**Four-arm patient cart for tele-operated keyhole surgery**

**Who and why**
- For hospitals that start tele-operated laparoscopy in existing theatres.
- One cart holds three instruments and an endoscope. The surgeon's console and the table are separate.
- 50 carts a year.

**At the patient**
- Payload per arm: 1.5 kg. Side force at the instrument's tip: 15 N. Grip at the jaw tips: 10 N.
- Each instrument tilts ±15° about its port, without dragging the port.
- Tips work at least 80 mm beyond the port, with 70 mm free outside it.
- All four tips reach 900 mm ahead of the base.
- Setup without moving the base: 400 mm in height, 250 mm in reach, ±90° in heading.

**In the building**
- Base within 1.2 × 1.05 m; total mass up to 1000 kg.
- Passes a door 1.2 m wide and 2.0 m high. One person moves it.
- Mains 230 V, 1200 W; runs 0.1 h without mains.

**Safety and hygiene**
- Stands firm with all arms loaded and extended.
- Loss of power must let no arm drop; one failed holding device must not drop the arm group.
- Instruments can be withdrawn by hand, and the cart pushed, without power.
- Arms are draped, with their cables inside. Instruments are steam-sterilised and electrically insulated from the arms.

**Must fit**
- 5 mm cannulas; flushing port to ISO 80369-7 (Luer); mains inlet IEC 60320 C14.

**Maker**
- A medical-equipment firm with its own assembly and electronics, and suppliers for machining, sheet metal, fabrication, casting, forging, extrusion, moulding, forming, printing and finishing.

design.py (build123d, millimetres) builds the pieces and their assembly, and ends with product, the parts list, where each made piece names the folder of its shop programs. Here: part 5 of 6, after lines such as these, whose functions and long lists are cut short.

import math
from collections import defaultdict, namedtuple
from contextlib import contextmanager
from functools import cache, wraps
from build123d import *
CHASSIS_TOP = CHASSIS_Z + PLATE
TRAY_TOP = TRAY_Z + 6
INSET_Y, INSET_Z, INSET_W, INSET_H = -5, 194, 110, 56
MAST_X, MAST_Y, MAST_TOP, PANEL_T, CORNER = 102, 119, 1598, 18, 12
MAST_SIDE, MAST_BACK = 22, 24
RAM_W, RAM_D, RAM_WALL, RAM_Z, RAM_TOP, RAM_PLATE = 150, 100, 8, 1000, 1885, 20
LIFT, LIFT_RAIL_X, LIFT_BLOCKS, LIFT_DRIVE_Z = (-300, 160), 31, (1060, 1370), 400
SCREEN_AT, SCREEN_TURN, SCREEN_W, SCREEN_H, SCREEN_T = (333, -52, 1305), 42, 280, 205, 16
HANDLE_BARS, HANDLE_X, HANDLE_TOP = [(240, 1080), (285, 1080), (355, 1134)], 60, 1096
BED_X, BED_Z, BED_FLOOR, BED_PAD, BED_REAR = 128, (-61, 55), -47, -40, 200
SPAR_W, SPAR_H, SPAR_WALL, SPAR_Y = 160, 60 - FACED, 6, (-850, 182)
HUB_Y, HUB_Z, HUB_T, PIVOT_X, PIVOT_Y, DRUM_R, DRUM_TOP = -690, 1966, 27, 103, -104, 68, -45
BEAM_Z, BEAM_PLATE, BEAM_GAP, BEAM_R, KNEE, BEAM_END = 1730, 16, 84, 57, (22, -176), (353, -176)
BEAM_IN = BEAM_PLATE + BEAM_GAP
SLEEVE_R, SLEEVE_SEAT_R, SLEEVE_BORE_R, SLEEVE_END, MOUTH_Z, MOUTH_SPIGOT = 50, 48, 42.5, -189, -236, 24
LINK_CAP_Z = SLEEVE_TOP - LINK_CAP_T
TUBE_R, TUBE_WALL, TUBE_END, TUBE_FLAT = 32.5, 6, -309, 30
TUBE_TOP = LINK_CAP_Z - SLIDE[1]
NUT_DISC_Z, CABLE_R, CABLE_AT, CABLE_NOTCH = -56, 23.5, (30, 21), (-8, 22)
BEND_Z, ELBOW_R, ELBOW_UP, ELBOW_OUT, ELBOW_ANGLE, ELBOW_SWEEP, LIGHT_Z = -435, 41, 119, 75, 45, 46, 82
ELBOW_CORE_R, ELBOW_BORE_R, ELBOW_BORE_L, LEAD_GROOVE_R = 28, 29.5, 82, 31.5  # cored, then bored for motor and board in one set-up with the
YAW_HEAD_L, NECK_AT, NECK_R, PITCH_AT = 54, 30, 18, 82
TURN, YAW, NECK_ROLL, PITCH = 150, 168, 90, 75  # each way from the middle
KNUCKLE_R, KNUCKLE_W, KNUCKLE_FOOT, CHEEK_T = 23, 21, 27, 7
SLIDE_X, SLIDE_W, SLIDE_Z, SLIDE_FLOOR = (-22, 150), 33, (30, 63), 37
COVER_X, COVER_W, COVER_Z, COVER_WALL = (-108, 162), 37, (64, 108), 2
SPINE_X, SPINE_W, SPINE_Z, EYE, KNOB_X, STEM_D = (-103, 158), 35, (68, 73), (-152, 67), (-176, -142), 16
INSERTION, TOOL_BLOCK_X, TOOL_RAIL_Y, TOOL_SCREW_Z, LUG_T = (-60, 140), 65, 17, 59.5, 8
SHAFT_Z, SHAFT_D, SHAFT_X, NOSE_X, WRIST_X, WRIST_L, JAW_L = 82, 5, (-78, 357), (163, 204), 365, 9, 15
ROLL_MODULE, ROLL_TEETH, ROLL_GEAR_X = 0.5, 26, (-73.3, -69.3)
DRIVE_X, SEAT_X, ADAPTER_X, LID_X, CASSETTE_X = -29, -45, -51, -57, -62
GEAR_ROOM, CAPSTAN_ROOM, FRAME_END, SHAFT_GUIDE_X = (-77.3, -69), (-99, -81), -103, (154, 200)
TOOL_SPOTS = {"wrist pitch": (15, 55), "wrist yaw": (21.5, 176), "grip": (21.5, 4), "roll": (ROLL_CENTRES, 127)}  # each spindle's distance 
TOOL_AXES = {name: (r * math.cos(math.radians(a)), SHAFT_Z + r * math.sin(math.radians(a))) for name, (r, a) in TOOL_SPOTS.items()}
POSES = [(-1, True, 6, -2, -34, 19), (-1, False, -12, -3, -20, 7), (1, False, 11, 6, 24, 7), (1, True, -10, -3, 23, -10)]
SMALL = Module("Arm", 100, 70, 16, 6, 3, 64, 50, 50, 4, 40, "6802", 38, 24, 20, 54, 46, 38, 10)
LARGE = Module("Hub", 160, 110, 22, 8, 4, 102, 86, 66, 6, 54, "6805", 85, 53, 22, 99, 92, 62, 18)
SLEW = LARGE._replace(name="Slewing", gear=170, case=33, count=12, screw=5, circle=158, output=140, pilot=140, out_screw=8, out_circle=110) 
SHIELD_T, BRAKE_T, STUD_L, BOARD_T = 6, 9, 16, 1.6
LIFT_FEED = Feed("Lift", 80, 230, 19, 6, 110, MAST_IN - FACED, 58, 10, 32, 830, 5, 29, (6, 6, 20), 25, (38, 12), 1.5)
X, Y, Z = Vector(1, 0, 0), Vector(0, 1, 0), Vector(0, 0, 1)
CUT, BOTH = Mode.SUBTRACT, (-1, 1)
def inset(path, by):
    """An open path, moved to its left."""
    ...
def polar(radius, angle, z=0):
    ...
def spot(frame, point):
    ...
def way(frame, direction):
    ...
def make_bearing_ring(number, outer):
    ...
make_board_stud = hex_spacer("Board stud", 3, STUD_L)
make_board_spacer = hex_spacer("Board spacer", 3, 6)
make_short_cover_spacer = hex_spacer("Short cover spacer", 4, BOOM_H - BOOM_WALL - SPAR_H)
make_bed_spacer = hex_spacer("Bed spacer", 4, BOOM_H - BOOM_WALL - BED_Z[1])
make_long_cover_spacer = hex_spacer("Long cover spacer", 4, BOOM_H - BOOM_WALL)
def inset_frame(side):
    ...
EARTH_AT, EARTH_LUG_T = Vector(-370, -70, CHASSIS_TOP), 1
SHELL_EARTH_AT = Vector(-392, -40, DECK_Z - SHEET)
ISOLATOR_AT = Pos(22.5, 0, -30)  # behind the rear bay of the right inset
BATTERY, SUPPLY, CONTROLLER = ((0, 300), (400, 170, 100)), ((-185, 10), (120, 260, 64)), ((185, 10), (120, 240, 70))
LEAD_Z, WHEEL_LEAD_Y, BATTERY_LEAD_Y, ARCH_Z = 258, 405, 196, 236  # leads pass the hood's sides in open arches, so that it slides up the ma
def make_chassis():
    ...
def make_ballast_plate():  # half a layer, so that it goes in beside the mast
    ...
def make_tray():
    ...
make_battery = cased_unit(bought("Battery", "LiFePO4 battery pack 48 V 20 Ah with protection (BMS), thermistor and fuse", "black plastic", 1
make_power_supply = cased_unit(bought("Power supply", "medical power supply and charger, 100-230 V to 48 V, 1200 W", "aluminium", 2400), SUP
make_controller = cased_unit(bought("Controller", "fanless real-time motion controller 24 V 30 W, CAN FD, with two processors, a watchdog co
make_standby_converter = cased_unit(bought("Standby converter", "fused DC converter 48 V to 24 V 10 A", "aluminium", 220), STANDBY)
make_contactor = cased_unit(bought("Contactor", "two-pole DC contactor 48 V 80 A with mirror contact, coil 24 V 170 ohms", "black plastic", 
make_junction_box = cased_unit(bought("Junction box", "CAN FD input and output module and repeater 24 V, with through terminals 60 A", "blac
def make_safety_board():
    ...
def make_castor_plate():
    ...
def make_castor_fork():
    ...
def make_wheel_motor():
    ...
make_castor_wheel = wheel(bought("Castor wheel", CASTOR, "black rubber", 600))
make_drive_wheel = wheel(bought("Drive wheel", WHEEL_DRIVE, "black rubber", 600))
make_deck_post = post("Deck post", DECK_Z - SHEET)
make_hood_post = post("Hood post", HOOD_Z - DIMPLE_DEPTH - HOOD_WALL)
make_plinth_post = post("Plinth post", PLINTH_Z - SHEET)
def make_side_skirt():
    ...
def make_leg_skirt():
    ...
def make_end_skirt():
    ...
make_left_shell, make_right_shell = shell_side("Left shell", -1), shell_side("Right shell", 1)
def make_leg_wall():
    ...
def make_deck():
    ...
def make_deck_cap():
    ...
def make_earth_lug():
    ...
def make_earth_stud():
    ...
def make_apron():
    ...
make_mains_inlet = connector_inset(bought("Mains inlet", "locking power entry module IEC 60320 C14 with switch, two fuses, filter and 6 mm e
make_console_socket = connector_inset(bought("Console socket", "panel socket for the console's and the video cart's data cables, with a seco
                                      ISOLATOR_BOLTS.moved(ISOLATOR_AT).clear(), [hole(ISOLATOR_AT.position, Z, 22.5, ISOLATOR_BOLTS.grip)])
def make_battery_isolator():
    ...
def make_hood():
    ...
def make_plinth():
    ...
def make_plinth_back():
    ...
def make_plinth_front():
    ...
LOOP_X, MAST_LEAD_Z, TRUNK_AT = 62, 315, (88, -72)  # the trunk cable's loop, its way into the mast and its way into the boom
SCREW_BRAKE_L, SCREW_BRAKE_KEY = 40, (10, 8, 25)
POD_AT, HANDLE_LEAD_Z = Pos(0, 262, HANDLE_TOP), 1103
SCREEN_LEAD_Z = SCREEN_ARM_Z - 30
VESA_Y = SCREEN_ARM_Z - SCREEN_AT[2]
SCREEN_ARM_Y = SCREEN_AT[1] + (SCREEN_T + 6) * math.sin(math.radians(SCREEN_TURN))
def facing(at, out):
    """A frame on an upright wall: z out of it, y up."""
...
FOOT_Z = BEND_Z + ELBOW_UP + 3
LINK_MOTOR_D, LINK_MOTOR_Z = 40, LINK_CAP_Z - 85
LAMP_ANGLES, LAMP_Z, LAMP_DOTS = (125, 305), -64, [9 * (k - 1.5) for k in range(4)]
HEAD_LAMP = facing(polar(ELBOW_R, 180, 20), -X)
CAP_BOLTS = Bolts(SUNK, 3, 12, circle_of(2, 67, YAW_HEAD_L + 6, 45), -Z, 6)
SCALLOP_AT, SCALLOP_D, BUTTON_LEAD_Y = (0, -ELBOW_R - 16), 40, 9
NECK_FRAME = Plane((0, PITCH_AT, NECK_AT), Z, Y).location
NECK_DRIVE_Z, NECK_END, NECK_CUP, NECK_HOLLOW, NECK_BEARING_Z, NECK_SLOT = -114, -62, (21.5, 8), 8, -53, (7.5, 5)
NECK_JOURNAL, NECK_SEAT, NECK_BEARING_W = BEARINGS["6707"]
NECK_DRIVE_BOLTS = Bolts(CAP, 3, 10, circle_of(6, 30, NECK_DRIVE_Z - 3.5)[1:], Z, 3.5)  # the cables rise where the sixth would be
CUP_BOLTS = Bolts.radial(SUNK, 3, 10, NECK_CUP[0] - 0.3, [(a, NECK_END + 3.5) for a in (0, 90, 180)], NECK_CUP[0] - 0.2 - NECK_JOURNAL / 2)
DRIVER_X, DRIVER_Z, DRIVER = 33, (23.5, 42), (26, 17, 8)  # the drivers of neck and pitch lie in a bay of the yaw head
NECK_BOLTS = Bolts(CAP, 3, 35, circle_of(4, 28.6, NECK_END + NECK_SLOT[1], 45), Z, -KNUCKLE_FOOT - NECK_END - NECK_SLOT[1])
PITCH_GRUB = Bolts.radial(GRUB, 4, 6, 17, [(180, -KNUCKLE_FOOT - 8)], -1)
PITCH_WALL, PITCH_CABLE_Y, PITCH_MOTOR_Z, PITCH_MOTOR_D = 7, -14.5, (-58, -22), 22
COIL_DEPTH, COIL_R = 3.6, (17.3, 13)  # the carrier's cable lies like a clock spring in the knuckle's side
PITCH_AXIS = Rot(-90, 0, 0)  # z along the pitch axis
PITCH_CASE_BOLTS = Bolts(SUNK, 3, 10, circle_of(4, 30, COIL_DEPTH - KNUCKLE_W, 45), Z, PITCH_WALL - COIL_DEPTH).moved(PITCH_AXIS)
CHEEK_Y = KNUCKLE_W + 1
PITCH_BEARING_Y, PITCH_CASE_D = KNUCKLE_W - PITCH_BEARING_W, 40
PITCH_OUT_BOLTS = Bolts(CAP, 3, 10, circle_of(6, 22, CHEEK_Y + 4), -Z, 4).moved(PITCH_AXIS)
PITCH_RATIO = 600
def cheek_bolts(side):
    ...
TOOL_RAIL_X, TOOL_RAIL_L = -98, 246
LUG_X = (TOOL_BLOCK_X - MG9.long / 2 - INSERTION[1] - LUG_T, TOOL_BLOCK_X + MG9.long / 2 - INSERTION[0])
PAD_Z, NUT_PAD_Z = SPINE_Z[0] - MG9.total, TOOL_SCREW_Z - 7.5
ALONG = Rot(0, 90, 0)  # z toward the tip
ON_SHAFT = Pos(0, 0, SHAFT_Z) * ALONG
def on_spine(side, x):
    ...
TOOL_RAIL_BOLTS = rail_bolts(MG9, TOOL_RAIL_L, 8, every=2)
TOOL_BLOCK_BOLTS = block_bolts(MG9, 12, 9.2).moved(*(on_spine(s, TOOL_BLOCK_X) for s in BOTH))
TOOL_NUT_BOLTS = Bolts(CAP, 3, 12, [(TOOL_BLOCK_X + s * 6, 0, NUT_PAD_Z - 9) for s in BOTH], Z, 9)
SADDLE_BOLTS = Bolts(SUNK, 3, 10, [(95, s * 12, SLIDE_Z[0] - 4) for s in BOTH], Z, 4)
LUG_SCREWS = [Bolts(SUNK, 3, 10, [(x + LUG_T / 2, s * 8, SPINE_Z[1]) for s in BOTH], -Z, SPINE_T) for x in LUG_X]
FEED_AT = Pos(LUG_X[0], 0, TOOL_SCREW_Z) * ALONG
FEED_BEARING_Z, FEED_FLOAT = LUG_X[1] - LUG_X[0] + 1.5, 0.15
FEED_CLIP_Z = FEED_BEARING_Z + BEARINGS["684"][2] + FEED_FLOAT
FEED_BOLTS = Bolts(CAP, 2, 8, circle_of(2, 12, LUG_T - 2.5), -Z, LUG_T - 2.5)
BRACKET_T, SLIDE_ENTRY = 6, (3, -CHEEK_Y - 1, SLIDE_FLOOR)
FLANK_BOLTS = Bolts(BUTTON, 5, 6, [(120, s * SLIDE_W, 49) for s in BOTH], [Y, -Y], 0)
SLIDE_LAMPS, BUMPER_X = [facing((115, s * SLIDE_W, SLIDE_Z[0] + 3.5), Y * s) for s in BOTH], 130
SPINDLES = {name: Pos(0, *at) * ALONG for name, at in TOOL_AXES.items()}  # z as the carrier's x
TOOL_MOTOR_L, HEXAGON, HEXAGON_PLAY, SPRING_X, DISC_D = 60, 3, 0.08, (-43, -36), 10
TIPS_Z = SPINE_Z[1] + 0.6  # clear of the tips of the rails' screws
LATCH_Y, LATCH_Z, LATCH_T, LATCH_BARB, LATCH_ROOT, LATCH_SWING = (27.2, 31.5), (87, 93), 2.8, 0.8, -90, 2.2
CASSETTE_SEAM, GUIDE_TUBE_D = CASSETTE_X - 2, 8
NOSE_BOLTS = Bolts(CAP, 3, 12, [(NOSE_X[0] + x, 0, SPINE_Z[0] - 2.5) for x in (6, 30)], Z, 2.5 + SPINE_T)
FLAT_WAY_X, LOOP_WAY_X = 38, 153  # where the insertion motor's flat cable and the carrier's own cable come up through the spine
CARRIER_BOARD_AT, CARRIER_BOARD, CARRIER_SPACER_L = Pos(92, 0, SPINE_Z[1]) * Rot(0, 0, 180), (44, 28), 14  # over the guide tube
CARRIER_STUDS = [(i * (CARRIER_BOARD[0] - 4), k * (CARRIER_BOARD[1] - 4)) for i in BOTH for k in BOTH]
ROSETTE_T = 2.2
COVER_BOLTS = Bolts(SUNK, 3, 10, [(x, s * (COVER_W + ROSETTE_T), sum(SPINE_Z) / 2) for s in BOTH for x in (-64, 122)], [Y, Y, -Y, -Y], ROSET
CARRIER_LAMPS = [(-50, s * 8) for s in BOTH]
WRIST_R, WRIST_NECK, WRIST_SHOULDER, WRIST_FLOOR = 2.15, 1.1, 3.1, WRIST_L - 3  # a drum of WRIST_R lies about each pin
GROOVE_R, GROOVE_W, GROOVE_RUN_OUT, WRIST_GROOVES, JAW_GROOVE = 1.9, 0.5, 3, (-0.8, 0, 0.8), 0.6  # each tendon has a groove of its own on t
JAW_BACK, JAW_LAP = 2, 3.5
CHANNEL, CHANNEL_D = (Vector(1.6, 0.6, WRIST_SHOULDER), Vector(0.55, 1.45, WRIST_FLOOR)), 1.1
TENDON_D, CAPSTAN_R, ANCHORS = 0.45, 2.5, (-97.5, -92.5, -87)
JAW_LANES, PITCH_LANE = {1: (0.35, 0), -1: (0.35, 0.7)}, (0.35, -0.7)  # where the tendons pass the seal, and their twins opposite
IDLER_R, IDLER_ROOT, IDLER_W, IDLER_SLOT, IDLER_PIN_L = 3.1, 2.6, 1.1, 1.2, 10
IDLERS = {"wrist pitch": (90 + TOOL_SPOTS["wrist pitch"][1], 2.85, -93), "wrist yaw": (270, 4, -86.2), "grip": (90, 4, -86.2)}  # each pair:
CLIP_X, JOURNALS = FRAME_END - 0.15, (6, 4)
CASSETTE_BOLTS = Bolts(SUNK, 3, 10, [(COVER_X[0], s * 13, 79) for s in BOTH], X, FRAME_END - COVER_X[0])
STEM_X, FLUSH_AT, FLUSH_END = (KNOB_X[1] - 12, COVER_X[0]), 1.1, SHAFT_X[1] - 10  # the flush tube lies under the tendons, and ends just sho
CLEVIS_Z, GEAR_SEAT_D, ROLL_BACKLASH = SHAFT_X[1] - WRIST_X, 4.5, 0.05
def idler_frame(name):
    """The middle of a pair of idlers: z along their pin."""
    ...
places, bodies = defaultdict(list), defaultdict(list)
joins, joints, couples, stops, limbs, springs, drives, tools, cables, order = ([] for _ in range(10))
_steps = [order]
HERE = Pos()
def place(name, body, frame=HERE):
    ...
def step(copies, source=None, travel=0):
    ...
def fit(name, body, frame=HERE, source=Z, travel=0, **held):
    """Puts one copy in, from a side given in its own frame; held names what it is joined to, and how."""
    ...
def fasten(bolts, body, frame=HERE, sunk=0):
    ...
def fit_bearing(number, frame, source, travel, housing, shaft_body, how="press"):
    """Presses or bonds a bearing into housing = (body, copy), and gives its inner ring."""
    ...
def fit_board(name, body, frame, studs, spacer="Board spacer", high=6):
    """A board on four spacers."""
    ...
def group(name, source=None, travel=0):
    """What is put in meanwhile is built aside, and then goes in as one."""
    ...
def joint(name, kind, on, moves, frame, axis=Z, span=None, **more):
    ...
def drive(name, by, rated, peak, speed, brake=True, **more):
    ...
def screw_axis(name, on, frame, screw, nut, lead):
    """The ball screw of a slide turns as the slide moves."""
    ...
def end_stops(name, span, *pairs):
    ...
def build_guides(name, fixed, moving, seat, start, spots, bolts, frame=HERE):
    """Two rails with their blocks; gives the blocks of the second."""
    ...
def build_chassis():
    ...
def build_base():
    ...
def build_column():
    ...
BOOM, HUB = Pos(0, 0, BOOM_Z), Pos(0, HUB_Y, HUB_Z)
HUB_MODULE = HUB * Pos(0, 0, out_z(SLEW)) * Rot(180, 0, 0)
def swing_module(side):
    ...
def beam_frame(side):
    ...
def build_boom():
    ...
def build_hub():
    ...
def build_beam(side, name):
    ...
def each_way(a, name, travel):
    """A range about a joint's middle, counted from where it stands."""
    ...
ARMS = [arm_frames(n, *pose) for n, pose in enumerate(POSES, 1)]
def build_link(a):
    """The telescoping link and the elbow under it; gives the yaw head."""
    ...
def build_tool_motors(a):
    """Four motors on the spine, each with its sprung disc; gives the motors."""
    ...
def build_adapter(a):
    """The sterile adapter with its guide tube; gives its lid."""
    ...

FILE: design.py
def build_instrument(a, motors, lid):
    """Knob, cassette, shaft, wrist and jaws. It has no electrics. Its weight seats it on the adapter; pinched, it is drawn back along its shaft, away from the patient, with or without power.
    Its spindles turn with the motors by tongue and slot alone; unplugged, its wrist and jaws fall slack and straighten in the cannula."""
    n, axis, forward, up = a.n, a.carrier * ON_SHAFT, way(a.carrier, X), way(a.carrier, Z)
    cassette, shaft, wrist, jaw_a, jaw_b = f"carrier {n}", f"shaft {n}", f"wrist {n}", f"first jaw {n}", f"second jaw {n}"
    first, second, mesh = axis * Pos(0, 0, WRIST_X), axis * Pos(0, 0, WRIST_X + WRIST_L), Rot(0, 0, 90 + TOOL_SPOTS["roll"][1])
    with group(f"instrument {n}", -forward, WRIST_X + WRIST_L + JAW_L - CASSETTE_SEAM + 5):
        frame = fit("Cassette frame", cassette, a.carrier)
        for at, _ in CASSETTE_BOLTS.seats:
            fit("Cover insert", cassette, a.carrier * Pos(FRAME_END, at.Y, at.Z) * ALONG, -Z, 15, press=frame)
        step([place("Thrust housing washer", cassette, axis), place("Thrust shaft washer", shaft, axis)], up, 30)
        with group(f"roll gears {n}", up, 30):
            gear = fit("Roll gear", shaft, axis * mesh)
            pinion = fit("Roll gear", f"roll {n} motor", a.carrier * SPINDLES["roll"] * mesh * Rot(0, 0, 180 / ROLL_TEETH), Z, 15)
        with group(shaft, forward, 40):
            with group(f"welded shaft {n}"):
                tube = fit("Instrument shaft", shaft, axis, press=gear)
                fork = fit("Shaft clevis", shaft, first, Z, 20, weld=tube)
            fit("Shaft seal", shaft, first, -Z, SHAFT_X[1] - SHAFT_X[0] + 5, press=tube)
            clevis = fit("Wrist clevis", wrist, first, Z, 20)
            fit("Wrist pin", shaft, first * Rot(90, 0, 0), -Z, 10, stake=fork)
            fit("Jaw", jaw_a, second, Z, 20)
            fit("Jaw", jaw_b, second * Rot(0, 0, 180), Y, 20)
            fit("Wrist pin", wrist, second * Rot(0, 90, 0), -Z, 10, stake=clevis)
        with group(f"idlers {n}"):  # after the shaft, as their block covers the anvil's ways
            holder = fit("Idler block", cassette, axis, glue=frame)
            for at in map(idler_frame, IDLERS):
                for s in BOTH:
                    fit("Idler", cassette, axis * at * Pos(0, 0, s * IDLER_SLOT / 2), X, 15)
                fit("Idler pin", cassette, axis * at, Z, 20, press=holder)
        _steps[-1][-1]["path"] = [forward * -2.7, up * 35]
        for kind, at in SPINDLES.items():
            name, spin, at = f"{kind} {n}", f"{kind} {n} motor", a.carrier * at
            if kind == "roll":
                fit("Roll spindle", spin, at, Z, 30, press=pinion)
                couples.append({"follows": spin, "drive": name, "ratio": -1, "between": [pinion, gear]})
            else:
                fit("Capstan", spin, at, Z, 50)
                fit("Capstan clip", spin, at * Pos(0, 0, CLIP_X - 0.65), -X, 15)
                couples.append({"follows": spin, "drive": name, "ratio": (2 * GROOVE_R + TENDON_D) / (2 * CAPSTAN_R + TENDON_D), "cable": True})
            passed = {"wrist yaw": "wrist pitch", "grip": "wrist yaw"}.get(kind)  # the grip's motor turns with the wrist's pitch as well
            # With the wrist bent square, journals, idler and drum pass 0.6 of the pull: 0.2 N m at a jaw takes 0.42 N m at its motor
            drive(name, motors[kind], *((0.25, 0.4, 360) if kind == "roll" else (0.2, 0.3, 180)), brake=False, **({"with": f"{passed} {n}"} if passed else {}))
        cover = fit("Cassette cover", cassette, a.carrier, -X, 60, snap=lid)
        fasten(CASSETTE_BOLTS, cassette, a.carrier)
        stem = fit("Stem", cassette, axis, -Z, 20, glue=cover)
        knob = fit("Knob", cassette, a.carrier, -X, 30, glue=stem)
        fit("Flush tube", cassette, axis * Pos(FLUSH_AT, 0, 0), -Z, FLUSH_END - KNOB_X[0] + 5, glue=knob)
    for hand, s in (("left", -1), ("right", 1)):
        ys = sorted((s * LATCH_Y[0], s * (COVER_W + 1)))
        limbs.append({"name": f"{hand} latch {n}", "of": cover, "box": [[LATCH_ROOT, ys[0], TIPS_Z], [ADAPTER_X, ys[1], LATCH_Z[1] + 0.5]],
                      "at": spot(a.carrier, (LATCH_ROOT, s * LATCH_Y[1], sum(LATCH_Z) / 2)), "axis": way(a.carrier, Z * -s), "range": [0, LATCH_SWING]})
    joint(f"roll {n}", "hinge", cassette, shaft, axis * Pos(0, 0, NOSE_X[0]), Z, (-360, 360))
    joint(f"wrist pitch {n}", "hinge", shaft, wrist, first, Y, (-90, 90))
    joint(f"wrist yaw {n}", "hinge", wrist, jaw_a, second, X, (-90, 90))
    joint(f"grip {n}", "hinge", jaw_a, jaw_b, second, X, (0, 50))


def build_carrier(a, barrel):
    """Neck, pitch joint, slide and instrument carrier."""
    n, frame, socket = a.n, a.carrier, a.head * NECK_FRAME
    head, neck, spin, slide, carrier, feed = f"head {n}", f"neck {n}", f"pitch {n} rotor", f"cradle {n}", f"carrier {n}", f"insertion {n}"
    # Slide, turn, yaw, neck and pitch are five axes for the four that fix the shaft's line: the controller keeps that line in the port while it tilts
    joint(neck, "hinge", head, neck, socket * Pos(0, 0, NECK_BEARING_Z), Z, each_way(a, "neck", NECK_ROLL), after={feed: INSERTION[1]})
    # With the carrier drawn back its tail meets the elbow from -25 degrees on, so the controller allows the whole pitch only when it is fed forward
    joint(f"pitch {n}", "hinge", neck, slide, frame, Y, each_way(a, "pitch", PITCH), after={feed: INSERTION[1]})
    joint(feed, "slide", slide, carrier, frame * Pos(TOOL_BLOCK_X, 0, TOOL_SCREW_Z), X, INSERTION)
    with group(f"forearm {n}", way(a.neck, Z), 90):
        knuckle = fit("Knuckle", neck, a.neck)
        output, pinion = place("Pitch gear output", slide, frame), place("Pitch gear input", spin, a.neck)
        step([place("Pitch gear case", neck, a.neck), output, pinion], way(frame, Y), 50)
        fasten(PITCH_CASE_BOLTS, neck, a.neck)
        # Both rings slide home and are set with anaerobic retaining compound, so that no pressing force passes through the gear
        joins.append([fit_bearing("6806", a.neck * PITCH_AXIS * Pos(0, 0, PITCH_BEARING_Y), Z, 20, (neck, knuckle), slide, "glue"), output, "glue"])
        stem = fit("Neck", neck, a.neck, -Z, 30)
        fasten(NECK_BOLTS, neck, a.neck)
        motor = [place("Pitch motor", neck, a.neck), place("Pitch motor shaft", spin, a.neck)]
        step(motor, way(a.neck, -Z), 80)
        fasten(PITCH_GRUB, neck, a.neck)
        joins.append([fit_bearing("6707", a.neck * Pos(0, 0, NECK_BEARING_Z), -Z, 40, (head, barrel), neck, "glue"), stem, "press"])
        actuator = [place("Neck actuator", head, socket), place("Neck actuator output", neck, a.neck)]
        step(actuator, way(socket, -Z), 20)
        fasten(CUP_BOLTS, neck, a.neck)
        drive(neck, actuator, 8.9, 25, 60)
        joint(spin, "hinge", neck, spin, a.neck)
        couples.append({"follows": spin, "drive": f"pitch {n}", "ratio": -PITCH_RATIO, "between": [pinion, output], "unit": True})
        drive(f"pitch {n}", motor, 8.9, 25, 60)
        fit("Drive cheek", slide, frame, Y, 30)
        fasten(PITCH_OUT_BOLTS, slide, frame)
        with group(f"idle cheek {n}", way(frame, -Y), 30):
            idle = fit("Idle cheek", slide, frame)
            joins.append([fit_bearing("6800", frame * PITCH_AXIS * Pos(0, 0, -CHEEK_Y - 5), Z, 20, (slide, idle), neck), knuckle, "press"])
        with group(slide, way(frame, Z), 30):
            cradle = fit("Slide", slide, frame)
            fit("Slide bush", slide, frame * Pos(SLIDE_ENTRY), Z, 35, press=cradle)
            fasten(FLANK_BOLTS, slide, frame)
        for s in BOTH:
            fasten(cheek_bolts(s), slide, frame)
        fit("Arm clutch button", slide, frame * Pos(SLIDE_X[0], 0, 38.5) * Rot(0, -90, 0), Z, 20, glue=cradle)
        with group(carrier, way(frame, Z), 50):
            fit("Spine", carrier, frame)
            tool_motors = build_tool_motors(a)
            blocks = build_guides("Insertion", carrier, slide, on_spine, TOOL_RAIL_X, [TOOL_BLOCK_X], TOOL_RAIL_BOLTS, frame)
            with group(f"{feed} drive", way(frame, -Z), 30):
                unit = [place("Insertion motor", carrier, frame * FEED_AT), place("Insertion ball screw", f"{feed} screw", frame * FEED_AT)]
                step(unit)
                upper = fit("Motor lug", carrier, frame, X, 280)
                fasten(FEED_BOLTS, carrier, frame * FEED_AT * Rot(0, 0, 35))
                nut = fit("Insertion nut", slide, frame, X, 120)
                lower = place("Bearing lug", carrier, frame)
                fit_bearing("684", frame * FEED_AT * Pos(0, 0, FEED_BEARING_Z), Z, 20, (carrier, lower), f"{feed} screw", "glue")
                fit("Ball screw clip", f"{feed} screw", frame * FEED_AT * Pos(0, 0, FEED_CLIP_Z + 0.05), -X, 15)
                step([lower], way(frame, X), 20)
            for bolts in LUG_SCREWS:
                fasten(bolts, carrier, frame)
            nose = fit("Nose", carrier, frame, -Z, 20)
            fit("Shaft guide", carrier, frame, Z, 20)
            fasten(NOSE_BOLTS, carrier, frame)
            fit_board("Carrier board", carrier, frame * CARRIER_BOARD_AT, CARRIER_STUDS, "Carrier spacer", CARRIER_SPACER_L)
            with group(f"carrier cover {n}", way(frame, Z), 60):
                cover = fit("Carrier cover", carrier, frame)
                for at in CARRIER_LAMPS:
                    fit("Carrier lamp", carrier, frame * Pos(*at, COVER_Z[1] - 2.5), Z, 20, glue=cover)
            for seat, along in COVER_BOLTS.seats:
                fit("Cover rosette", carrier, frame * facing(seat + along * ROSETTE_T, -along), Z, 10)
            fasten(COVER_BOLTS, carrier, frame)
        fasten(TOOL_BLOCK_BOLTS, slide, frame, PAD_Z - TOOL_BLOCK_BOLTS.grip - SLIDE_Z[0])
        fasten(TOOL_NUT_BOLTS, slide, frame, NUT_PAD_Z - TOOL_NUT_BOLTS.grip - SLIDE_Z[0])
        fit("Saddle", slide, frame, X, 200)
        fasten(SADDLE_BOLTS, slide, frame)
        fit("Slide bumper", slide, frame * Pos(BUMPER_X, 0, SLIDE_Z[0]), -Z, 15, glue=cradle)
        for at in SLIDE_LAMPS:
            fit("Slide lamp", slide, frame * at, Z, 15, glue=cradle)
    fasten(NECK_DRIVE_BOLTS, head, socket)
    for z in DRIVER_Z:
        fit("Forearm driver", head, a.head * facing((DRIVER_X, 0, z), -X), Y, 50, glue=barrel)
    cap = fit("Yaw cap", head, a.head, Z, 20)
    fasten(CAP_BOLTS, head, a.head)
    fit("Port clutch button", head, a.head * Pos(0, 0, YAW_HEAD_L + 1), Z, 20, glue=cap)
    screw_axis(feed, carrier, frame * FEED_AT, unit[1], nut, -2)
    end_stops(feed, INSERTION, (blocks[0], lower), (blocks[0], upper))
    drive(feed, unit, 50, 120, 150)
    build_instrument(a, tool_motors, build_adapter(a))
    # The payload is the heaviest instrument or endoscope that plugs in, which hangs on the nose; the side force on the shaft's end stands under spec
    tools.append({"on": nose, "at": spot(frame, (NOSE_X[1], 0, SHAFT_Z)), "payload_kg": 1.5})


# ---------------------------------------------------------------- cables, all

TRUNK_BEND, MAST_LOOP_X, BOOM_LOOP_Y, BOOM_LOOP_Z = 5, MAST_X - MAST_SIDE - 6, -260, (BED_FLOOR + 5.5, SPAR_H - 5.5)  # the trunk's loops take the mast's whole width and the boom's whole height
RIBBON_T, RIBBON_BEND = 1.1, 7.5  # the carrier's four cores, woven side by side to a ribbon 3.6 wide

# Plugs on the boards
TWIN_LEAD_D = 2
BUS_IN, BUS_OUT, MOTOR_PLUG, BRAKE_PLUG = (3, 19), (3, -19), (-22.5, 0), (19, -12)
SIDE_PLUG = (8, 30, BOARD_T + 3.5)  # the hub's boards have their two lying down, open toward -x
CARRIER_BUS, CLUTCH_PLUG, FEED_PLUG, FEED_BRAKE_PLUG, LAMP_PLUGS = (-39, -13), (-24, -23), (-24, 23), (-39, 14), [(39, 14), (39, -14)]
TOOL_PLUGS = {"roll": (0, 23), "wrist yaw": (24, 23), "grip": (24, -23), "wrist pitch": (0, -23)}


def cable(d, *runs, finish="black rubber", pins=None, bend=3.2, ribbon=False):
    """A cable along runs of (body, frame, corner, corner, ...), bent at a radius of bend diameters where there is room. The thin ones are a red and a black lead side by side; pins leads from one of their plug's pins to the other."""
    corners = [(body, spot(frame, at)) for body, frame, *spots in runs for at in spots]
    legs = [b - a for (_, a), (_, b) in zip(corners, corners[1:])]
    room = [leg.length * (0.97 if k in (0, len(legs) - 1) else 0.49) for k, leg in enumerate(legs)]
    through = [[*corners[0], legs[0].normalized()]]
    for k, (body, at) in enumerate(corners[1:-1]):
        back = min(bend * d * math.tan(math.radians(legs[k].get_angle(legs[k + 1])) / 2) + 0.2, *room[k:k + 2])
        through += [[body, at + leg.normalized() * s * back, leg.normalized()] for s, leg in zip(BOTH, legs[k:])]
    through.append([*corners[-1], legs[-1].normalized()])
    if d > TWIN_LEAD_D or ribbon or finish == "steel":
        cables.append({"d": d, "finish": finish, "through": through})
        return
    aside = max((Vector(i, k, 1).normalized() for i in BOTH for k in BOTH), key=lambda v: min(v.cross(leg.normalized()).length for leg in legs))
    for s, colour in zip(BOTH, ("red rubber", finish)):
        lead = [[body, at + along.cross(aside).normalized() * (s * d / 4), along] for body, at, along in through]
        if pins is not None:
            lead[-1][1] = through[-1][1] + pins * (s / 2)
        cables.append({"d": d / 2, "finish": colour, "through": lead})


def board_frame(m, frame):
    return frame * Pos(0, 0, board_z(m)) * Rot(180, 0, 0)


def wire_module(m, body, frame):
    """Stator and brake to their plugs under the servo board."""
    board, shield = board_z(m), back_z(m) - SHIELD_T
    winding = [polar(m.stator / 2, 150, back_z(m) + 3.7)] * (m is SMALL)
    cable(2.5, (body, frame, *winding, lead_way(m, back_z(m) + 3), lead_way(m, shield - 5)), (body, board_frame(m, frame), (*plug_under(m, MOTOR_PLUG), board - shield + 6), (*plug_under(m, MOTOR_PLUG), 0)))
    x, y = plug_under(m, BRAKE_PLUG)
    cable(1.5, (body, board_frame(m, frame), Vector(x, y).normalized() * m.brake / 2 - Z * 11, (x, y, -11), (x, y, 0)))


def plug_under(m, plug):
    """Plugs under a servo board stand just outside the brake."""
    return tuple(Vector(*plug) * ((m.brake + 7) / (SMALL.brake + 7)))[:2]


def wire_base():
    def lead(d, *spots, **more):
        cable(d, ("base", HERE, *spots), **more)
    z, under, plug, over = LEAD_Z, ARCH_Z + 4, TRAY_TOP + 6 + BOARD_T, 340
    for s in BOTH:
        lead(8, (s * 419, INSET_Y - 10, INSET_Z), (s * 360, INSET_Y - 10, INSET_Z), (s * 360, INSET_Y, under), (s * 245, INSET_Y, under))  # mains; console
        lead(4, (s * 42, 465 - 15 * (1 - s), plug), (s * 42, 465 - 15 * (1 - s), z), (s * 70, 465 - 15 * (1 - s), z))  # contactors' coils and mirror contacts
    lead(3, (-419, -25, INSET_Z), (-370, -25, INSET_Z), (-370, -25, CHASSIS_TOP + 3), EARTH_AT + Vector(0, 15, 3), finish="green rubber")  # earth
    lead(3, (-419, -32, INSET_Z), (-392, -32, INSET_Z), (-392, -32, 240), SHELL_EARTH_AT - Z * 32, SHELL_EARTH_AT - Z * 10, finish="green rubber")  # earth of the shell that holds the inlet
    lead(8, (-185, 140, z), (-185, 215, z))  # charger to battery
    for s, end in ((1, [(130, BATTERY_LEAD_Y + 3.6, 266), (130, 215, 266)]), (-1, [(100, BATTERY_LEAD_Y, 276), (-228, BATTERY_LEAD_Y, 276), (-228, 465, 276), (-120, 465, 276)])):
        stud, y = spot(inset_frame(1) * ISOLATOR_AT, (s * 10, 0, -44)), BATTERY_LEAD_Y + s * 3.6
        lead(7, stud, (345 + s * 5, stud.Y, INSET_Z), (345 + s * 5, y, ARCH_Z), (268, y, ARCH_Z), (240, y, 266), *end)  # the isolator: from the battery, and to the first contactor
    lead(8, (-70, 470, 276), (70, 470, 276))  # to the second
    lead(8, (95, 430, 276), (95, 402, 276), (212, 402, 276), (212, 130, 276))  # to the controller's outlets
    lead(4, (-95, 430, z - 2), (-95, 409, z - 2), (190, 409, z - 2), (190, 425, z - 2))  # from ahead of the contactors to the standby converter
    lead(5, (222, 425, 254), (222, 130, 254))  # its 24 V to the controller
    lead(3, (200, 435, 261), (200, 435, 300), (180, 412, 300), (-30, 412, 300), (-42, 462, 280), (-42, 462, plug))  # and to the safety board
    lead(5, (29, 422, plug), (29, 422, 292), (29, 396, 292), (207, 396, 292), (207, 130, 292))  # safety board to controller
    lead(7, (348, 425, under), (320, WHEEL_LEAD_Y, under), (236, WHEEL_LEAD_Y, under), (236, 130, under + 6))  # right wheel
    lead(7, (-348, 425, under), (-320, WHEEL_LEAD_Y, under), (-265, WHEEL_LEAD_Y, under), (-215, WHEEL_LEAD_Y, under + 4), (224, WHEEL_LEAD_Y, under + 4), (224, 130, under + 4))  # left wheel
    lead(8, (160, 130, 262), (160, 175, 262), (LOOP_X, 175, MAST_LEAD_Z), (LOOP_X, 0, MAST_LEAD_Z), (LIFT_FEED.motor / 2, 0, MAST_LEAD_Z))  # lift
    beside, brake = MAST_LEAD_Z + 8, LIFT_DRIVE_Z + LIFT_FEED.bracket_l + SCREW_BRAKE_L / 2
    lead(4, (150, 130, 280), (150, 165, 280), (LOOP_X, 165, beside), (LOOP_X, 0, beside), (LOOP_X, 0, brake), (38, 0, brake))  # the screw's brake

    def loop(x, y, z):
        """Into the mast, up in front of the ram, and through a hanging loop."""
        return "base", HERE, (-x, y, z), (-x, y, 1000), (LOOP_X - x, y, 1000), (LOOP_X - x, y, 620), (x, y, 620)
    y, low, high = TRUNK_AT[1], MAST_LEAD_Z - 6, MAST_LEAD_Z + 5
    cable(10, ("base", HERE, (160, 90, TRAY_TOP + CONTROLLER[1][2]), (160, 90, over), (110, 150, over), (-LOOP_X, 150, high)), loop(MAST_LOOP_X, y, high), ("column", HERE, (MAST_LOOP_X, y, 1700), (LOOP_X, y, 1800), (LOOP_X, y, 1900), (TRUNK_AT[0], y, 1955)),
          ("column", BOOM, (*TRUNK_AT, -31), (TRUNK_AT[0], 28, -31)), bend=TRUNK_BEND)  # trunk
    cable(7, ("base", HERE, (-20, 422, plug), (-20, 422, over), (-LOOP_X, 380, over), (-LOOP_X, 205, over), (-LOOP_X, 175, low)), loop(LOOP_X, -90, low), ("column", HERE, (LOOP_X, -90, 1845), (30, -90, 1892), (8, -90, 1892)))  # stop loops


def wire_column():
    under = RAM_TOP + RAM_PLATE - 3.5
    terminals = [spot(STOP_BUTTON_AT, (0, y, 2 - STOP_BUTTON_L)) for y in (STOP_BUTTON_D / 2 - 1, 20)]
    for start, x in (([JACKET_KEY.position], -48), (terminals, -4), ([GAUGE_AT.position], 4)):  # flat cables, between mast and shroud
        at = start[-1]
        cable(1, ("column", HERE, *start, (at.X, -MAST_Y - 1.5, at.Z), (at.X, -MAST_Y - 1.5, 1800), (x, -MAST_Y - 1.5, 1860), (x, -MAST_Y - 1.5, under), (x, -97, under)))
    for s, key in zip(BOTH, SHROUD_KEYS):
        x, z = s * (MAST_X + 1.5), SCREEN_LEAD_Z
        cable(1, ("column", screen_frame(s), (s * -52, VESA_Y - 30, -SCREEN_T), (s * -52, VESA_Y - 30, -SCREEN_T - 12)),
              ("column", HERE, (s * 230, SCREEN_ARM_Y, z), (x, SCREEN_ARM_Y, z), (x, SCREEN_ARM_Y, 1700), (x, -94, 1860), (x, -94, under - 1), (30 * s - 22, -94, under - 1)))
        cable(1, ("column", HERE, key.position, (x, 74, 1840), (x, 60, 1880), (x, -79, 1880), (x, -79, under - 1), (30 * s - 22, -79, under - 1)))


def wire_handle():
    under, back, upper = RAM_TOP + RAM_PLATE - 4.5, MAST_Y + 1.5, HANDLE_BARS[2]
    cable(3, ("column", HERE, (HANDLE_X - 2, upper[0] - 11, upper[1]), (HANDLE_X - 2, 322, 1133), (HANDLE_X - 2, 296, HANDLE_TOP), (20, 282, HANDLE_TOP + 4)))  # grip to pod, clipped to the loop
    cable(1, ("column", HERE, (0, POD_AT.position.Y - 28, HANDLE_LEAD_Z), (0, back, HANDLE_LEAD_Z), (0, back, 1700), (-85, back - 8, 1860), (-85, back - 8, under), (-85, -68, under - 5), (-52, -68, under - 5)))  # flat


def wire_boom():
    def lead(d, *spots, body="column"):
        cable(d, (body, BOOM, *spots))
    lead(4, (100, 88, -32), (100, 209, -32), (0, 209, -30), (0, 195, -30))  # reach motor
    cable(4, ("column", BOOM, (79, 28, -28), (79, -66, -28)), ("column", HERE, (79, -66, 1960), (54, -69, 1915), (54, -69, 1893), (8, -69, 1893)))  # 24 V and CAN to the head's box
    lead(2, FLANK_KEYS[1].position, (112, -40, 10), (112, 50, 10), (104, 50, -23))
    lead(2, FLANK_KEYS[0].position, (-104, -40, 10), (-104, 205, 10), (-104, 205, -12), (82, 205, -12), (82, 75, -12), (82, 75, -23))
    cable(0.8, ("column", BOOM, DOME_AT.position, (0, -297, 0.6 - BOOM_IN), (LASER_LEAD_AT[0], -200, 0.6 - BOOM_IN), (*LASER_LEAD_AT, 0.6 - BOOM_IN), (*LASER_LEAD_AT, -43), (113, -80, -15), (113, 36, -15), (104, 36, -23)))  # flat, stuck to the cover
    low, high = BOOM_LOOP_Z
    cable(10, ("column", BOOM, (102, 28, -33), (102, 0, -33), (102, -50, low), (102, BOOM_LOOP_Y, low)),  # trunk, in a rolling loop between the bed's floor and the liner
          ("boom", BOOM, (102, BOOM_LOOP_Y, high), (102, -50, high), (102, 40, 30), (45, 40, 30), (45, -560, 30), (60, -620, 30), (60, -802, 20), (17, -802, 20)), bend=TRUNK_BEND)
    for k, frame in enumerate(NOSE_LAMPS + NOSE_KEYS):
        lead(1.5, frame.position, spot(frame, (0, 0, -10 - 2 * k)), (5 * k - 10, -860, 22), (5 * k - 10, -832, 22), body="boom")
    (x, y, z), box = SIDE_PLUG, DISTRIBUTOR_AT.position.Y - DISTRIBUTOR[1][1] / 2
    wire_module(LARGE, "boom", HUB_MODULE)
    lead(4, (-17, -802, 20), (-64, -802, 20), (-64, -620, 24), (-34, -610, 24), (-34, -585, 24), body="boom")  # 48 V to the slewing converter
    cable(4, ("boom", BOOM, (-11, -585, 24), (-11, -622, 24)), ("boom", board_frame(SLEW, HUB_MODULE), (-32, y + 12, z + 4), (-32, y, z), (x, y, z)))  # its 24 V
    cable(4, ("boom", BOOM, (-11, -772, 22), (-11, -756, 22)), ("boom", board_frame(SLEW, HUB_MODULE), (-32, -y - 12, z + 4), (-32, -y, z), (x, -y, z)))  # CAN
    cable(10, ("boom", BOOM, (8, -772, 21), (8, -756, 21), (0, -738, 46), (0, HUB_Y, 46)), ("hub", HUB, (0, 0, -5), (0, 0, -56), (0, box, -56)))  # through the hub to the distributor
    for s in BOTH:
        wire_module(LARGE, "hub", swing_module(s))
        for lane in (76, 92):  # 48 V to each converter, and its 24 V back
            cable(8, ("hub", HUB, (s * DISTRIBUTOR[1][0] / 2, lane, -62), (s * 52, lane, -62), (s * 64, lane, -78), (s * 84, lane, -78), (s * 84, lane, -HUB_T - 26)))
        cable(4, hub_way(s, 1), ("hub", board_frame(LARGE, swing_module(s)), (-40, s * 12, z + 4), (-22, s * y, z), (x, s * y, z)))
    cable(3, ("hub", HUB, (9, box, -66), (9, -5, -66), (0, -18, -62), (0, -64, -62)))  # camera


def hub_way(side, lane):
    """From the distributor along one of three lanes in the hub plate's groove, and up over a swing drive's board."""
    (x0, y0), (x1, y1), (x2, y2) = inset(HUB_WAY, 6 * lane)
    box, low = DISTRIBUTOR_AT.position.Y - DISTRIBUTOR[1][1] / 2, 5 - HUB_T
    return "hub", HUB, (side * x0, box, -42), (side * x0, 10, -42), (side * x0, y0, low - 9), (side * x0, y0 - 20, low), (side * x1, y1, low), (side * (x1 + x2) / 2, (y1 + y2) / 2, -6)


def wire_arm(a):
    n, (side, outer, *_) = a.n, POSES[a.n - 1]
    link, elbow, head = (f"{name} {n}" for name in ("link", "elbow", "head"))
    upper, lower, shift = board_frame(SMALL, a.turn), board_frame(SMALL, a.yaw), 3 if outer else -3
    z, ring_r = BEAM_IN + 6, (TUBE_R + SLEEVE_BORE_R) / 2
    beam = [(a.beam, beam_frame(side), (-3, -shift, z), (-3, BEAM_END[1] + 3 * side + 22, z), (side * 22 - 3, BEAM_END[1] + 3 * side, z)), (a.beam, a.link, (0, -3, z), (0, -3, LINK_CAP_Z))]
    cable(5, hub_way(side, -outer), ("hub", HUB, (side * (PIVOT_X + 1), PIVOT_Y - shift, -6), (side * (PIVOT_X + 1), PIVOT_Y - shift, -45)), *(beam if outer else [(a.beam, beam_frame(side), (-3, -shift, LINK_CAP_Z))]))  # to the slide motor's driver
    cable(5, (a.beam, a.link, (0, 3, LINK_CAP_Z), (0, 3, z), (48, 3, z), (44, 21, z), (*CABLE_AT, z), (*CABLE_AT, -58), polar(ring_r + 0.5, 58, -75), polar(ring_r + 0.5, 87, -75)),  # a hanging loop between sleeve and tube
          (link, a.link, polar(ring_r, 110, -58), polar(ring_r, 110, TUBE_TOP - 5), (-CABLE_R, 0, TUBE_TOP - 5), (-CABLE_R, 0, -266), (0, 0, FOOT_Z + 19), (0, 0, FOOT_Z + 2)),
          (elbow, upper, (0, 0, 22), (*BUS_IN, 22), (*BUS_IN, BOARD_T)))
    for angle, inward in zip(LAMP_ANGLES, (130, 240)):  # sleeve lamps: up the wall, and in through the tube's notch
        wall = [polar(SLEEVE_BORE_R - 1, angle + (inward - angle) * k / 4, LAMP_Z + 18 + 30 * k) for k in range(5)]
        cable(1, (a.beam, a.link, *wall, polar(LINK_MOTOR_D / 2, inward, wall[-1].Z)))
    for module in (a.turn, a.yaw):
        wire_module(SMALL, elbow, module)
    spare = [polar(21, angle, 30 - angle / 45) for angle in range(-45, 271, 45)]  # a spare turn, so that the yaw drive is plugged before it goes in
    cable(4, (elbow, upper, (*BUS_OUT, BOARD_T), (*BUS_OUT, 14)), (elbow, a.elbow * Rot(0, 0, 180), *spare), (elbow, lower, (*BUS_IN, 14), (*BUS_IN, BOARD_T)))
    cable(1.5, (elbow, a.elbow, (ELBOW_R - 2, 0, LIGHT_Z), (LEAD_GROOVE_R - 1, 0, LIGHT_Z), (LEAD_GROOVE_R - 1, 0, ELBOW_UP - ELBOW_BORE_L + 3)), (elbow, upper, (BUS_OUT[0] + 5, BUS_OUT[1], 14), (BUS_OUT[0] + 2.5, BUS_OUT[1], BOARD_T)), pins=way(upper, X) * -2.5)  # light ring
    x, y = DRIVER_X - DRIVER[2] / 2, DRIVER[0] / 2
    cable(4, (elbow, lower, (*BUS_OUT, BOARD_T), (BUS_OUT[0], BUS_OUT[1] + 3, 12), (0, 0, 16), (0, 0, -10)),
          (head, a.head, (0, 0, 3), (12, 7, 7.5), (21, 13, 13), (x - 1, y + 3, 19), (x - 1, y, DRIVER_Z[0])))  # to the neck's driver

def wire_forearm(a):
    head, neck, slide, carrier = (f"{name} {a.n}" for name in ("head", "neck", "cradle", "carrier"))
    x, end, (low, high), lid = DRIVER_X - DRIVER[2] / 2, DRIVER[0] / 2, DRIVER_Z, YAW_HEAD_L - 4
    cable(3, (head, a.head, (x, end, low + 5), (x, end + 3.5, low + 5), (x, end + 3.5, high - 3), (x, end, high - 3)))  # on to the pitch's driver
    cable(3, (head, a.head, (NECK_SEAT / 2, -end - 3, NECK_AT), (x, -end - 3, NECK_AT), (x, -end - 3, low), (x, -end, low)))  # neck actuator
    cable(1, (head, a.head, (0, BUTTON_LEAD_Y, YAW_HEAD_L + 1), (0, BUTTON_LEAD_Y, lid + 2.3), (20, BUTTON_LEAD_Y, lid + 2), (DRIVER_X - DRIVER[2], BUTTON_LEAD_Y, high + 5)))  # port clutch
    cable(1, (head, a.head * HEAD_LAMP, (0, 0, -12), (0, 0, -16)), (head, a.head, (-25, 0, lid + 2.3), (20, 0, lid + 2.3), (DRIVER_X - DRIVER[2], 0, high + 5)))

    def through_neck(side):
        """From a plug under the yaw cap, round the back of the head, and through the neck actuator's bore, where it twists."""
        back = PITCH_AT + NECK_DRIVE_Z
        over = lid + 0.6 + side * 1.6
        groove = [polar(4.5 - back, angle, over) for angle in (-40, -56, -72)]
        return head, a.head, (x + side * 1.7, -end, high), (x + side * 1.7, -end - 3, high), (x + side * 1.7, -end - 3, over), *groove, (-side * 1.7, back - 3, over), (-side * 1.7, back - 3, NECK_AT), (-side * 1.7, back + 12, NECK_AT)
    # The pitch motor's flying lead and the carrier's cable are threaded through the actuator before it goes on the neck, and have no plug inside it
    cable(3, through_neck(-1), (neck, a.neck, (0, 1.7, NECK_END - 8), (0, 1.7, PITCH_MOTOR_Z[0])))
    board, y, top = a.carrier * CARRIER_BOARD_AT * Pos(0, 0, CARRIER_SPACER_L), TOOL_RAIL_Y, SPINE_Z[1] + CARRIER_SPACER_L + 12
    bared = Vector(111, y - 1.4, 39)  # here the jacket of the carrier's cable ends, and its cores run on as a ribbon

    def plugged(plug):
        return carrier, board, (*plug, 12), (*plug, BOARD_T)

    def to_loop(lane):
        """Forward along one side of the slide, and across to the other."""
        return slide, a.carrier, (38, -lane, 39), (bared.X + lane, -lane, 39), (bared.X + lane, lane, 39)

    def rolling_loop(lane):
        """Back along the slide, and up to the spine's front end."""
        return [(slide, a.carrier, (30, lane, 39)), (carrier, a.carrier, (30, lane, 56), (LOOP_WAY_X, lane, 56), (LOOP_WAY_X, lane, top - 2))]
    coil = [polar(COIL_R[0] + (COIL_R[1] - COIL_R[0]) * k / 16, -90 - (495 + a.angles["pitch"]) * k / 16) for k in range(17)]
    cable(3, through_neck(1), (neck, a.neck, (0, -1.7, NECK_END + 2), (0, PITCH_CABLE_Y, NECK_END + 2), (0, PITCH_CABLE_Y, 3 - KNUCKLE_FOOT), *((at.X, 1.7 - KNUCKLE_W, at.Y) for at in coil)),
          (slide, a.carrier, (-4, SLIDE_ENTRY[1], 14), (*SLIDE_ENTRY[:2], 15), (*SLIDE_ENTRY[:2], 42), (26, -bared.Y, 43)), to_loop(bared.Y), (slide, a.carrier, bared))
    cable(RIBBON_T, (slide, a.carrier, bared), *rolling_loop(bared.Y), plugged(CARRIER_BUS), bend=RIBBON_BEND, ribbon=True)
    cable(2.1, (slide, a.carrier, (SLIDE_X[0], 0, 41), (10, 0, 41), (28, -y - 1.6, 39)), to_loop(y + 1.6), *rolling_loop(y + 1.6), plugged(CLUTCH_PLUG))  # arm clutch
    for s, at in zip(BOTH, SLIDE_LAMPS):  # to the button's terminals, along the side on which no loop rolls
        inner, z = spot(at, Z * -9), 43 + s
        cable(1, (slide, a.carrier, at.position, inner, (inner.X, inner.Y, z), (inner.X - 2, -y - 2.5, z), (44, -y - 2.5, z), (30, s * 4, 45), (-12, s * 1.2, 41.5), (SLIDE_X[0], s * 1.2, 41.5)))
    # The insertion motor's flat cable is stuck under the spine, and forks over the board to the motor's plug and the brake's
    under, fork = SPINE_Z[0] - 0.6, Vector(100, -14, top)
    cable(1, (carrier, a.carrier, (LUG_X[0] - 2, 0, TOOL_SCREW_Z + 8), (LUG_X[0] - 2, 0, under + 2), (LUG_X[0] + LUG_T + 1, 0, under + 2), (LUG_X[0] + LUG_T + 3, 0, under), (FLAT_WAY_X, 0, under),
              (FLAT_WAY_X, -7, under + 3), (FLAT_WAY_X, -7, SHAFT_Z + 4), (FLAT_WAY_X + 8, -2, top), fork), plugged(FEED_PLUG))
    cable(1, (carrier, a.carrier, fork), plugged(FEED_BRAKE_PLUG), pins=way(board, Y) * 1.5)
    tail = DRIVE_X + TOOL_MOTOR_L
    for name, (u, v) in TOOL_AXES.items():
        cable(2, (carrier, a.carrier, (tail, u, v), (tail + 6, u, v), (tail + 16, u, top - 2)), plugged(TOOL_PLUGS[name]))
    roof = COVER_Z[1] - COVER_WALL - 0.6
    for (u, v), plug in zip(CARRIER_LAMPS, LAMP_PLUGS):
        cable(1, (carrier, a.carrier, (u + 11, v, roof), (tail + 8, v, roof)), plugged(plug), pins=way(board, Y) * 1.5)


def string_tendons(a):
    """Two tungsten tendons for each axis of the wrist: wound on the capstan, over an idler, through the shaft, and in grooves on either side of the drums.
    The two that close the jaws pass the wrist on opposite sides, so that gripping doesn't pull it over."""
    # Drawn to 30 N, each pair stretches 1.7 mm, more than the 1.3 that it gains with wrist and jaws both square.
    # Each is welded to its jaw or clevis by a ferrule, and crimped in the capstan's cross hole; the ferrules are left off
    n, axis = a.n, a.carrier * ON_SHAFT
    wrist, lift = axis * Pos(0, 0, WRIST_X), TENDON_D / 2 + 0.05
    abreast = Z.cross(CHANNEL[1] - CHANNEL[0]).normalized() * 0.25

    def wrap(radius, *angles):
        return [tuple(polar(radius + lift, angle))[:2] for angle in angles]
    for name, body, j in (("wrist pitch", "wrist", 0), ("wrist yaw", "first jaw", 1), ("grip", "second jaw", -1)):
        toward, off = 270 + TOOL_SPOTS[name][1], IDLERS[name][2] - IDLER_ROOT - lift
        for s, anchor in zip(BOTH, ANCHORS[abs(j):]):
            half, lane = wrist * Rot(0, 0, 90 - 90 * s), JAW_LANES[s * j] if j else PITCH_LANE
            drum = [polar(CAPSTAN_R + lift + 0.05, toward + s * (100 - 30 * k), off + (anchor - off) * (k + 2) / 20) for k in range(18, -1, -1)]
            idler = [(*at, s * IDLER_SLOT / 2) for at in wrap(IDLER_ROOT, 270, 248, 225, 202, 180)]
            groove = min(WRIST_GROOVES, key=lambda y: abs(y - lane[1]))
            onto, *over = [(u, groove, v) for u, v in wrap(GROOVE_R, -22, 0) + (wrap(WRIST_R, 20) if j else wrap(WRIST_R, 25, 48))]
            runs = [(f"{name} {n} motor", a.carrier * SPINDLES[name], *drum), (f"carrier {n}", axis * idler_frame(name), *idler),
                    (f"shaft {n}", half, (*lane, CLEVIS_Z - 12), (*lane, -3.5), onto), (f"wrist {n}", half, *over)]
            if j:
                on_jaw = wrap(GROOVE_R, -22, 0) + ([(JAW_BACK + TENDON_D / 2, 2.6)] if s == j else wrap(WRIST_R, 28, 56, 83))
                runs += [(f"wrist {n}", half, *(at - abreast * (s * j) for at in CHANNEL)), (f"{body} {n}", half, *((JAW_GROOVE * j * s, u, WRIST_L + v) for u, v in on_jaw))]
            cable(TENDON_D, *runs, finish="steel")


def build_cart():
    build_chassis()
    build_base()
    build_column()
    build_boom()
    build_hub()
    build_beam(-1, "left")
    build_beam(1, "right")
    inner_first = [ARMS[k] for k in (1, 2, 0, 3)]
    for a, barrel in [(a, build_link(a)) for a in inner_first]:
        build_carrier(a, barrel)
    wire_base()
    wire_column()
    wire_handle()
    wire_boom()
    for a in ARMS:
        wire_arm(a)
        wire_forearm(a)
        string_tendons(a)


def each_arm(**moves):
    """One move for all four arms: a value, or one for each."""
    return {f"{name.replace('_', ' ')} {a.n}": value[a.n - 1] if isinstance(value, tuple) else value for name, value in moves.items() for a in ARMS}


DOCKED = each_arm(slide=-70, turn=(-35, -10, 10, 35), yaw=0, neck=0, pitch=(-5, 12, 12, 20))

if __name__ == "__main__":
    build_cart()
    assembly = Compound(children=[
        *[at * make_chassis() for at in places["Chassis"]],  # Chassis
        *[at * make_mast() for at in places["Mast"]],  # Mast
        *[at * make_lift_rail() for at in places["Lift rail"]],  # Lift rail
        *[at * make_lift_block() for at in places["Lift block"]],  # Lift block
        *[at * make_end_stop() for at in places["End stop"]],  # End stop
        *[at * make_ram() for at in places["Ram"]],  # Ram
        *[at * make_ram_foot() for at in places["Ram foot"]],  # Ram foot
        *[at * make_ram_cap() for at in places["Ram cap"]],  # Ram cap
        *[at * make_lift_bearing_bracket() for at in places["Lift bearing bracket"]],  # Lift bearing bracket
        *[at * make_lift_ball_screw() for at in places["Lift ball screw"]],  # Lift ball screw
        *[at * make_lift_key() for at in places["Lift key"]],  # Lift key
        *[at * make_lift_lock_nut() for at in places["Lift lock nut"]],  # Lift lock nut
        *[at * make_lift_coupling() for at in places["Lift coupling"]],  # Lift coupling
        *[at * make_lift_motor() for at in places["Lift motor"]],  # Lift motor
        *[at * make_lift_motor_shaft() for at in places["Lift motor shaft"]],  # Lift motor shaft
        *[at * make_screw_brake_key() for at in places["Screw brake key"]],  # Screw brake key
        *[at * make_screw_brake() for at in places["Screw brake"]],  # Screw brake
        *[at * make_screw_brake_hub() for at in places["Screw brake hub"]],  # Screw brake hub
        *[at * make_lift_nut() for at in places["Lift nut"]],  # Lift nut
        *[at * make_mast_panel() for at in places["Mast panel"]],  # Mast panel
        *[at * make_mast_hatch() for at in places["Mast hatch"]],  # Mast hatch
        *[at * make_deck_post() for at in places["Deck post"]],  # Deck post
        *[at * make_hood_post() for at in places["Hood post"]],  # Hood post
        *[at * make_plinth_post() for at in places["Plinth post"]],  # Plinth post
        *[at * make_castor_plate() for at in places["Castor plate"]],  # Castor plate
        *[at * make_castor_fork() for at in places["Castor fork"]],  # Castor fork
        *[at * make_castor_wheel() for at in places["Castor wheel"]],  # Castor wheel
        *[at * make_wheel_motor() for at in places["Wheel motor"]],  # Wheel motor
        *[at * make_drive_wheel() for at in places["Drive wheel"]],  # Drive wheel
        *[at * make_side_skirt() for at in places["Side skirt"]],  # Side skirt
        *[at * make_leg_skirt() for at in places["Leg skirt"]],  # Leg skirt
        *[at * make_apron() for at in places["Apron"]],  # Apron
        *[at * make_end_skirt() for at in places["End skirt"]],  # End skirt
        *[at * make_earth_lug() for at in places["Earth lug"]],  # Earth lug
        *[at * make_ballast_plate() for at in places["Ballast plate"]],  # Ballast plate
        *[at * make_tray() for at in places["Tray"]],  # Tray
        *[at * make_battery() for at in places["Battery"]],  # Battery
        *[at * make_power_supply() for at in places["Power supply"]],  # Power supply
        *[at * make_controller() for at in places["Controller"]],  # Controller
        *[at * make_standby_converter() for at in places["Standby converter"]],  # Standby converter
        *[at * make_contactor() for at in places["Contactor"]],  # Contactor
        *[at * make_board_spacer() for at in places["Board spacer"]],  # Board spacer
        *[at * make_safety_board() for at in places["Safety board"]],  # Safety board
        *[at * make_hood() for at in places["Hood"]],  # Hood
        *[at * make_left_shell() for at in places["Left shell"]],  # Left shell
        *[at * make_leg_wall() for at in places["Leg wall"]],  # Leg wall
        *[at * make_deck() for at in places["Deck"]],  # Deck
        *[at * make_earth_stud() for at in places["Earth stud"]],  # Earth stud
        *[at * make_mains_inlet() for at in places["Mains inlet"]],  # Mains inlet
        *[at * make_right_shell() for at in places["Right shell"]],  # Right shell
        *[at * make_console_socket() for at in places["Console socket"]],  # Console socket
        *[at * make_battery_isolator() for at in places["Battery isolator"]],  # Battery isolator
        *[at * make_deck_cap() for at in places["Deck cap"]],  # Deck cap
        *[at * make_plinth() for at in places["Plinth"]],  # Plinth
        *[at * make_plinth_back() for at in places["Plinth back"]],  # Plinth back
        *[at * make_plinth_front() for at in places["Plinth front"]],  # Plinth front
        *[at * make_column_shroud() for at in places["Column shroud"]],  # Column shroud
        *[at * make_lap_shim() for at in places["Lap shim"]],  # Lap shim
        *[at * make_column_jacket() for at in places["Column jacket"]],  # Column jacket
        *[at * make_column_band() for at in places["Column band"]],  # Column band
        *[at * make_column_head() for at in places["Column head"]],  # Column head
        *[at * make_junction_box() for at in places["Junction box"]],  # Junction box
        *[at * make_vent() for at in places["Vent"]],  # Vent
        *[at * make_jog_key() for at in places["Jog key"]],  # Jog key
        *[at * make_stop_button() for at in places["Stop button"]],  # Stop button
        *[at * make_stop_button_nut() for at in places["Stop button nut"]],  # Stop button nut
        *[at * make_battery_gauge() for at in places["Charge gauge"]],  # Charge gauge
        *[at * make_handle_arm() for at in places["Handle arm"]],  # Handle arm
        *[at * make_handle_bar() for at in places["Handle bar"]],  # Handle bar
        *[at * make_handle_loop() for at in places["Handle loop"]],  # Handle loop
        *[at * make_drive_grip() for at in places["Drive grip"]],  # Drive grip
        *[at * make_handle_pod() for at in places["Handle pod"]],  # Handle pod
        *[at * make_screen_bracket() for at in places["Screen bracket"]],  # Screen bracket
        *[at * make_screen_arm() for at in places["Screen arm"]],  # Screen arm
        *[at * make_bracket_end() for at in places["Bracket end"]],  # Bracket end
        *[at * make_screen_plate() for at in places["Screen plate"]],  # Screen plate
        *[at * make_screen() for at in places["Screen"]],  # Screen
        *[at * make_boom_bed() for at in places["Boom bed"]],  # Boom bed
        *[at * make_cover_sleeve() for at in places["Cover sleeve"]],  # Cover sleeve
        *[at * make_boom_bottom_cover() for at in places["Boom bottom cover"]],  # Boom bottom cover
        *[at * make_reach_rail() for at in places["Reach rail"]],  # Reach rail
        *[at * make_reach_block() for at in places["Reach block"]],  # Reach block
        *[at * make_reach_bearing_bracket() for at in places["Reach bearing bracket"]],  # Reach bearing bracket
        *[at * make_reach_ball_screw() for at in places["Reach ball screw"]],  # Reach ball screw
        *[at * make_reach_key() for at in places["Reach key"]],  # Reach key
        *[at * make_reach_lock_nut() for at in places["Reach lock nut"]],  # Reach lock nut
        *[at * make_reach_coupling() for at in places["Reach coupling"]],  # Reach coupling
        *[at * make_reach_motor() for at in places["Reach motor"]],  # Reach motor
        *[at * make_reach_motor_shaft() for at in places["Reach motor shaft"]],  # Reach motor shaft
        *[at * make_reach_nut() for at in places["Reach nut"]],  # Reach nut
        *[at * make_reach_tail_bearing() for at in places["Reach tail bearing"]],  # Reach tail bearing
        *[at * make_boom_spar() for at in places["Boom spar"]],  # Boom spar
        *[at * make_spar_bush() for at in places["Spar bush"]],  # Spar bush
        *[at * make_slewing_converter() for at in places["Slewing converter"]],  # Slewing converter
        *[at * make_boom_liner() for at in places["Boom liner"]],  # Boom liner
        *[at * make_bed_spacer() for at in places["Bed spacer"]],  # Bed spacer
        *[at * make_boom_top_cover() for at in places["Boom top cover"]],  # Boom top cover
        *[at * make_boom_ring() for at in places["Boom ring"]],  # Boom ring
        *[at * make_slewing_drum() for at in places["Slewing drum"]],  # Slewing drum
        *[at * make_bearing_ring("6805", True) for at in places["Bearing 6805 outer ring"]],  # Bearing 6805 outer ring
        *[at * make_bearing_ring("6805", False) for at in places["Bearing 6805 inner ring"]],  # Bearing 6805 inner ring
        *[at * make_hub_stator() for at in places["Hub stator"]],  # Hub stator
        *[at * make_hub_rotor_shaft() for at in places["Hub rotor shaft"]],  # Hub rotor shaft
        *[at * make_hub_rotor() for at in places["Hub rotor"]],  # Hub rotor
        *[at * make_hub_end_shield() for at in places["Hub end shield"]],  # Hub end shield
        *[at * make_hub_brake_hub() for at in places["Hub brake hub"]],  # Hub brake hub
        *[at * make_hub_brake() for at in places["Hub brake"]],  # Hub brake
        *[at * make_hub_motor_encoder_ring() for at in places["Hub motor encoder ring"]],  # Hub motor encoder ring
        *[at * make_slewing_gear_case() for at in places["Slewing gear case"]],  # Slewing gear case
        *[at * make_slewing_wave_generator() for at in places["Slewing wave generator"]],  # Slewing wave generator
        *[at * make_slewing_gear_output() for at in places["Slewing gear output"]],  # Slewing gear output
        *[at * make_hub_cable_tube() for at in places["Hub cable tube"]],  # Hub cable tube
        *[at * make_hub_output_encoder_ring() for at in places["Hub output encoder ring"]],  # Hub output encoder ring
        *[at * make_board_stud() for at in places["Board stud"]],  # Board stud
        *[at * make_hub_servo_board() for at in places["Hub servo board"]],  # Hub servo board
        *[at * make_short_cover_spacer() for at in places["Short cover spacer"]],  # Short cover spacer
        *[at * make_long_cover_spacer() for at in places["Long cover spacer"]],  # Long cover spacer
        *[at * make_nose_top_cover() for at in places["Nose top cover"]],  # Nose top cover
        *[at * make_nose_bottom_cover() for at in places["Nose bottom cover"]],  # Nose bottom cover
        *[at * make_aiming_laser() for at in places["Aiming laser"]],  # Aiming laser
        *[at * make_nose_lamp() for at in places["Nose lamp"]],  # Nose lamp
        *[at * make_hub_plate() for at in places["Hub plate"]],  # Hub plate
        *[at * make_pivot_drum() for at in places["Pivot drum"]],  # Pivot drum
        *[at * make_hub_gear_case() for at in places["Hub gear case"]],  # Hub gear case
        *[at * make_hub_wave_generator() for at in places["Hub wave generator"]],  # Hub wave generator
        *[at * make_hub_gear_output() for at in places["Hub gear output"]],  # Hub gear output
        *[at * make_drape_lug() for at in places["Drape lug"]],  # Drape lug
        *[at * make_docking_camera() for at in places["Docking camera"]],  # Docking camera
        *[at * make_arm_distributor() for at in places["Arm distributor"]],  # Arm distributor
        *[at * make_arm_converter() for at in places["Arm converter"]],  # Arm converter
        *[at * make_left_hub_cover() for at in places["Left hub cover"]],  # Left hub cover
        *[at * make_right_hub_cover() for at in places["Right hub cover"]],  # Right hub cover
        *[at * make_left_beam_top() for at in places["Left beam top"]],  # Left beam top
        *[at * make_beam_knee() for at in places["Beam knee"]],  # Beam knee
        *[at * make_beam_web() for at in places["Beam web"]],  # Beam web
        *[at * make_link_socket() for at in places["Link socket"]],  # Link socket
        *[at * make_link_crown() for at in places["Link crown"]],  # Link crown
        *[at * make_bright_link_socket() for at in places["Bright link socket"]],  # Bright link socket
        *[at * make_beam_bottom() for at in places["Beam bottom"]],  # Beam bottom
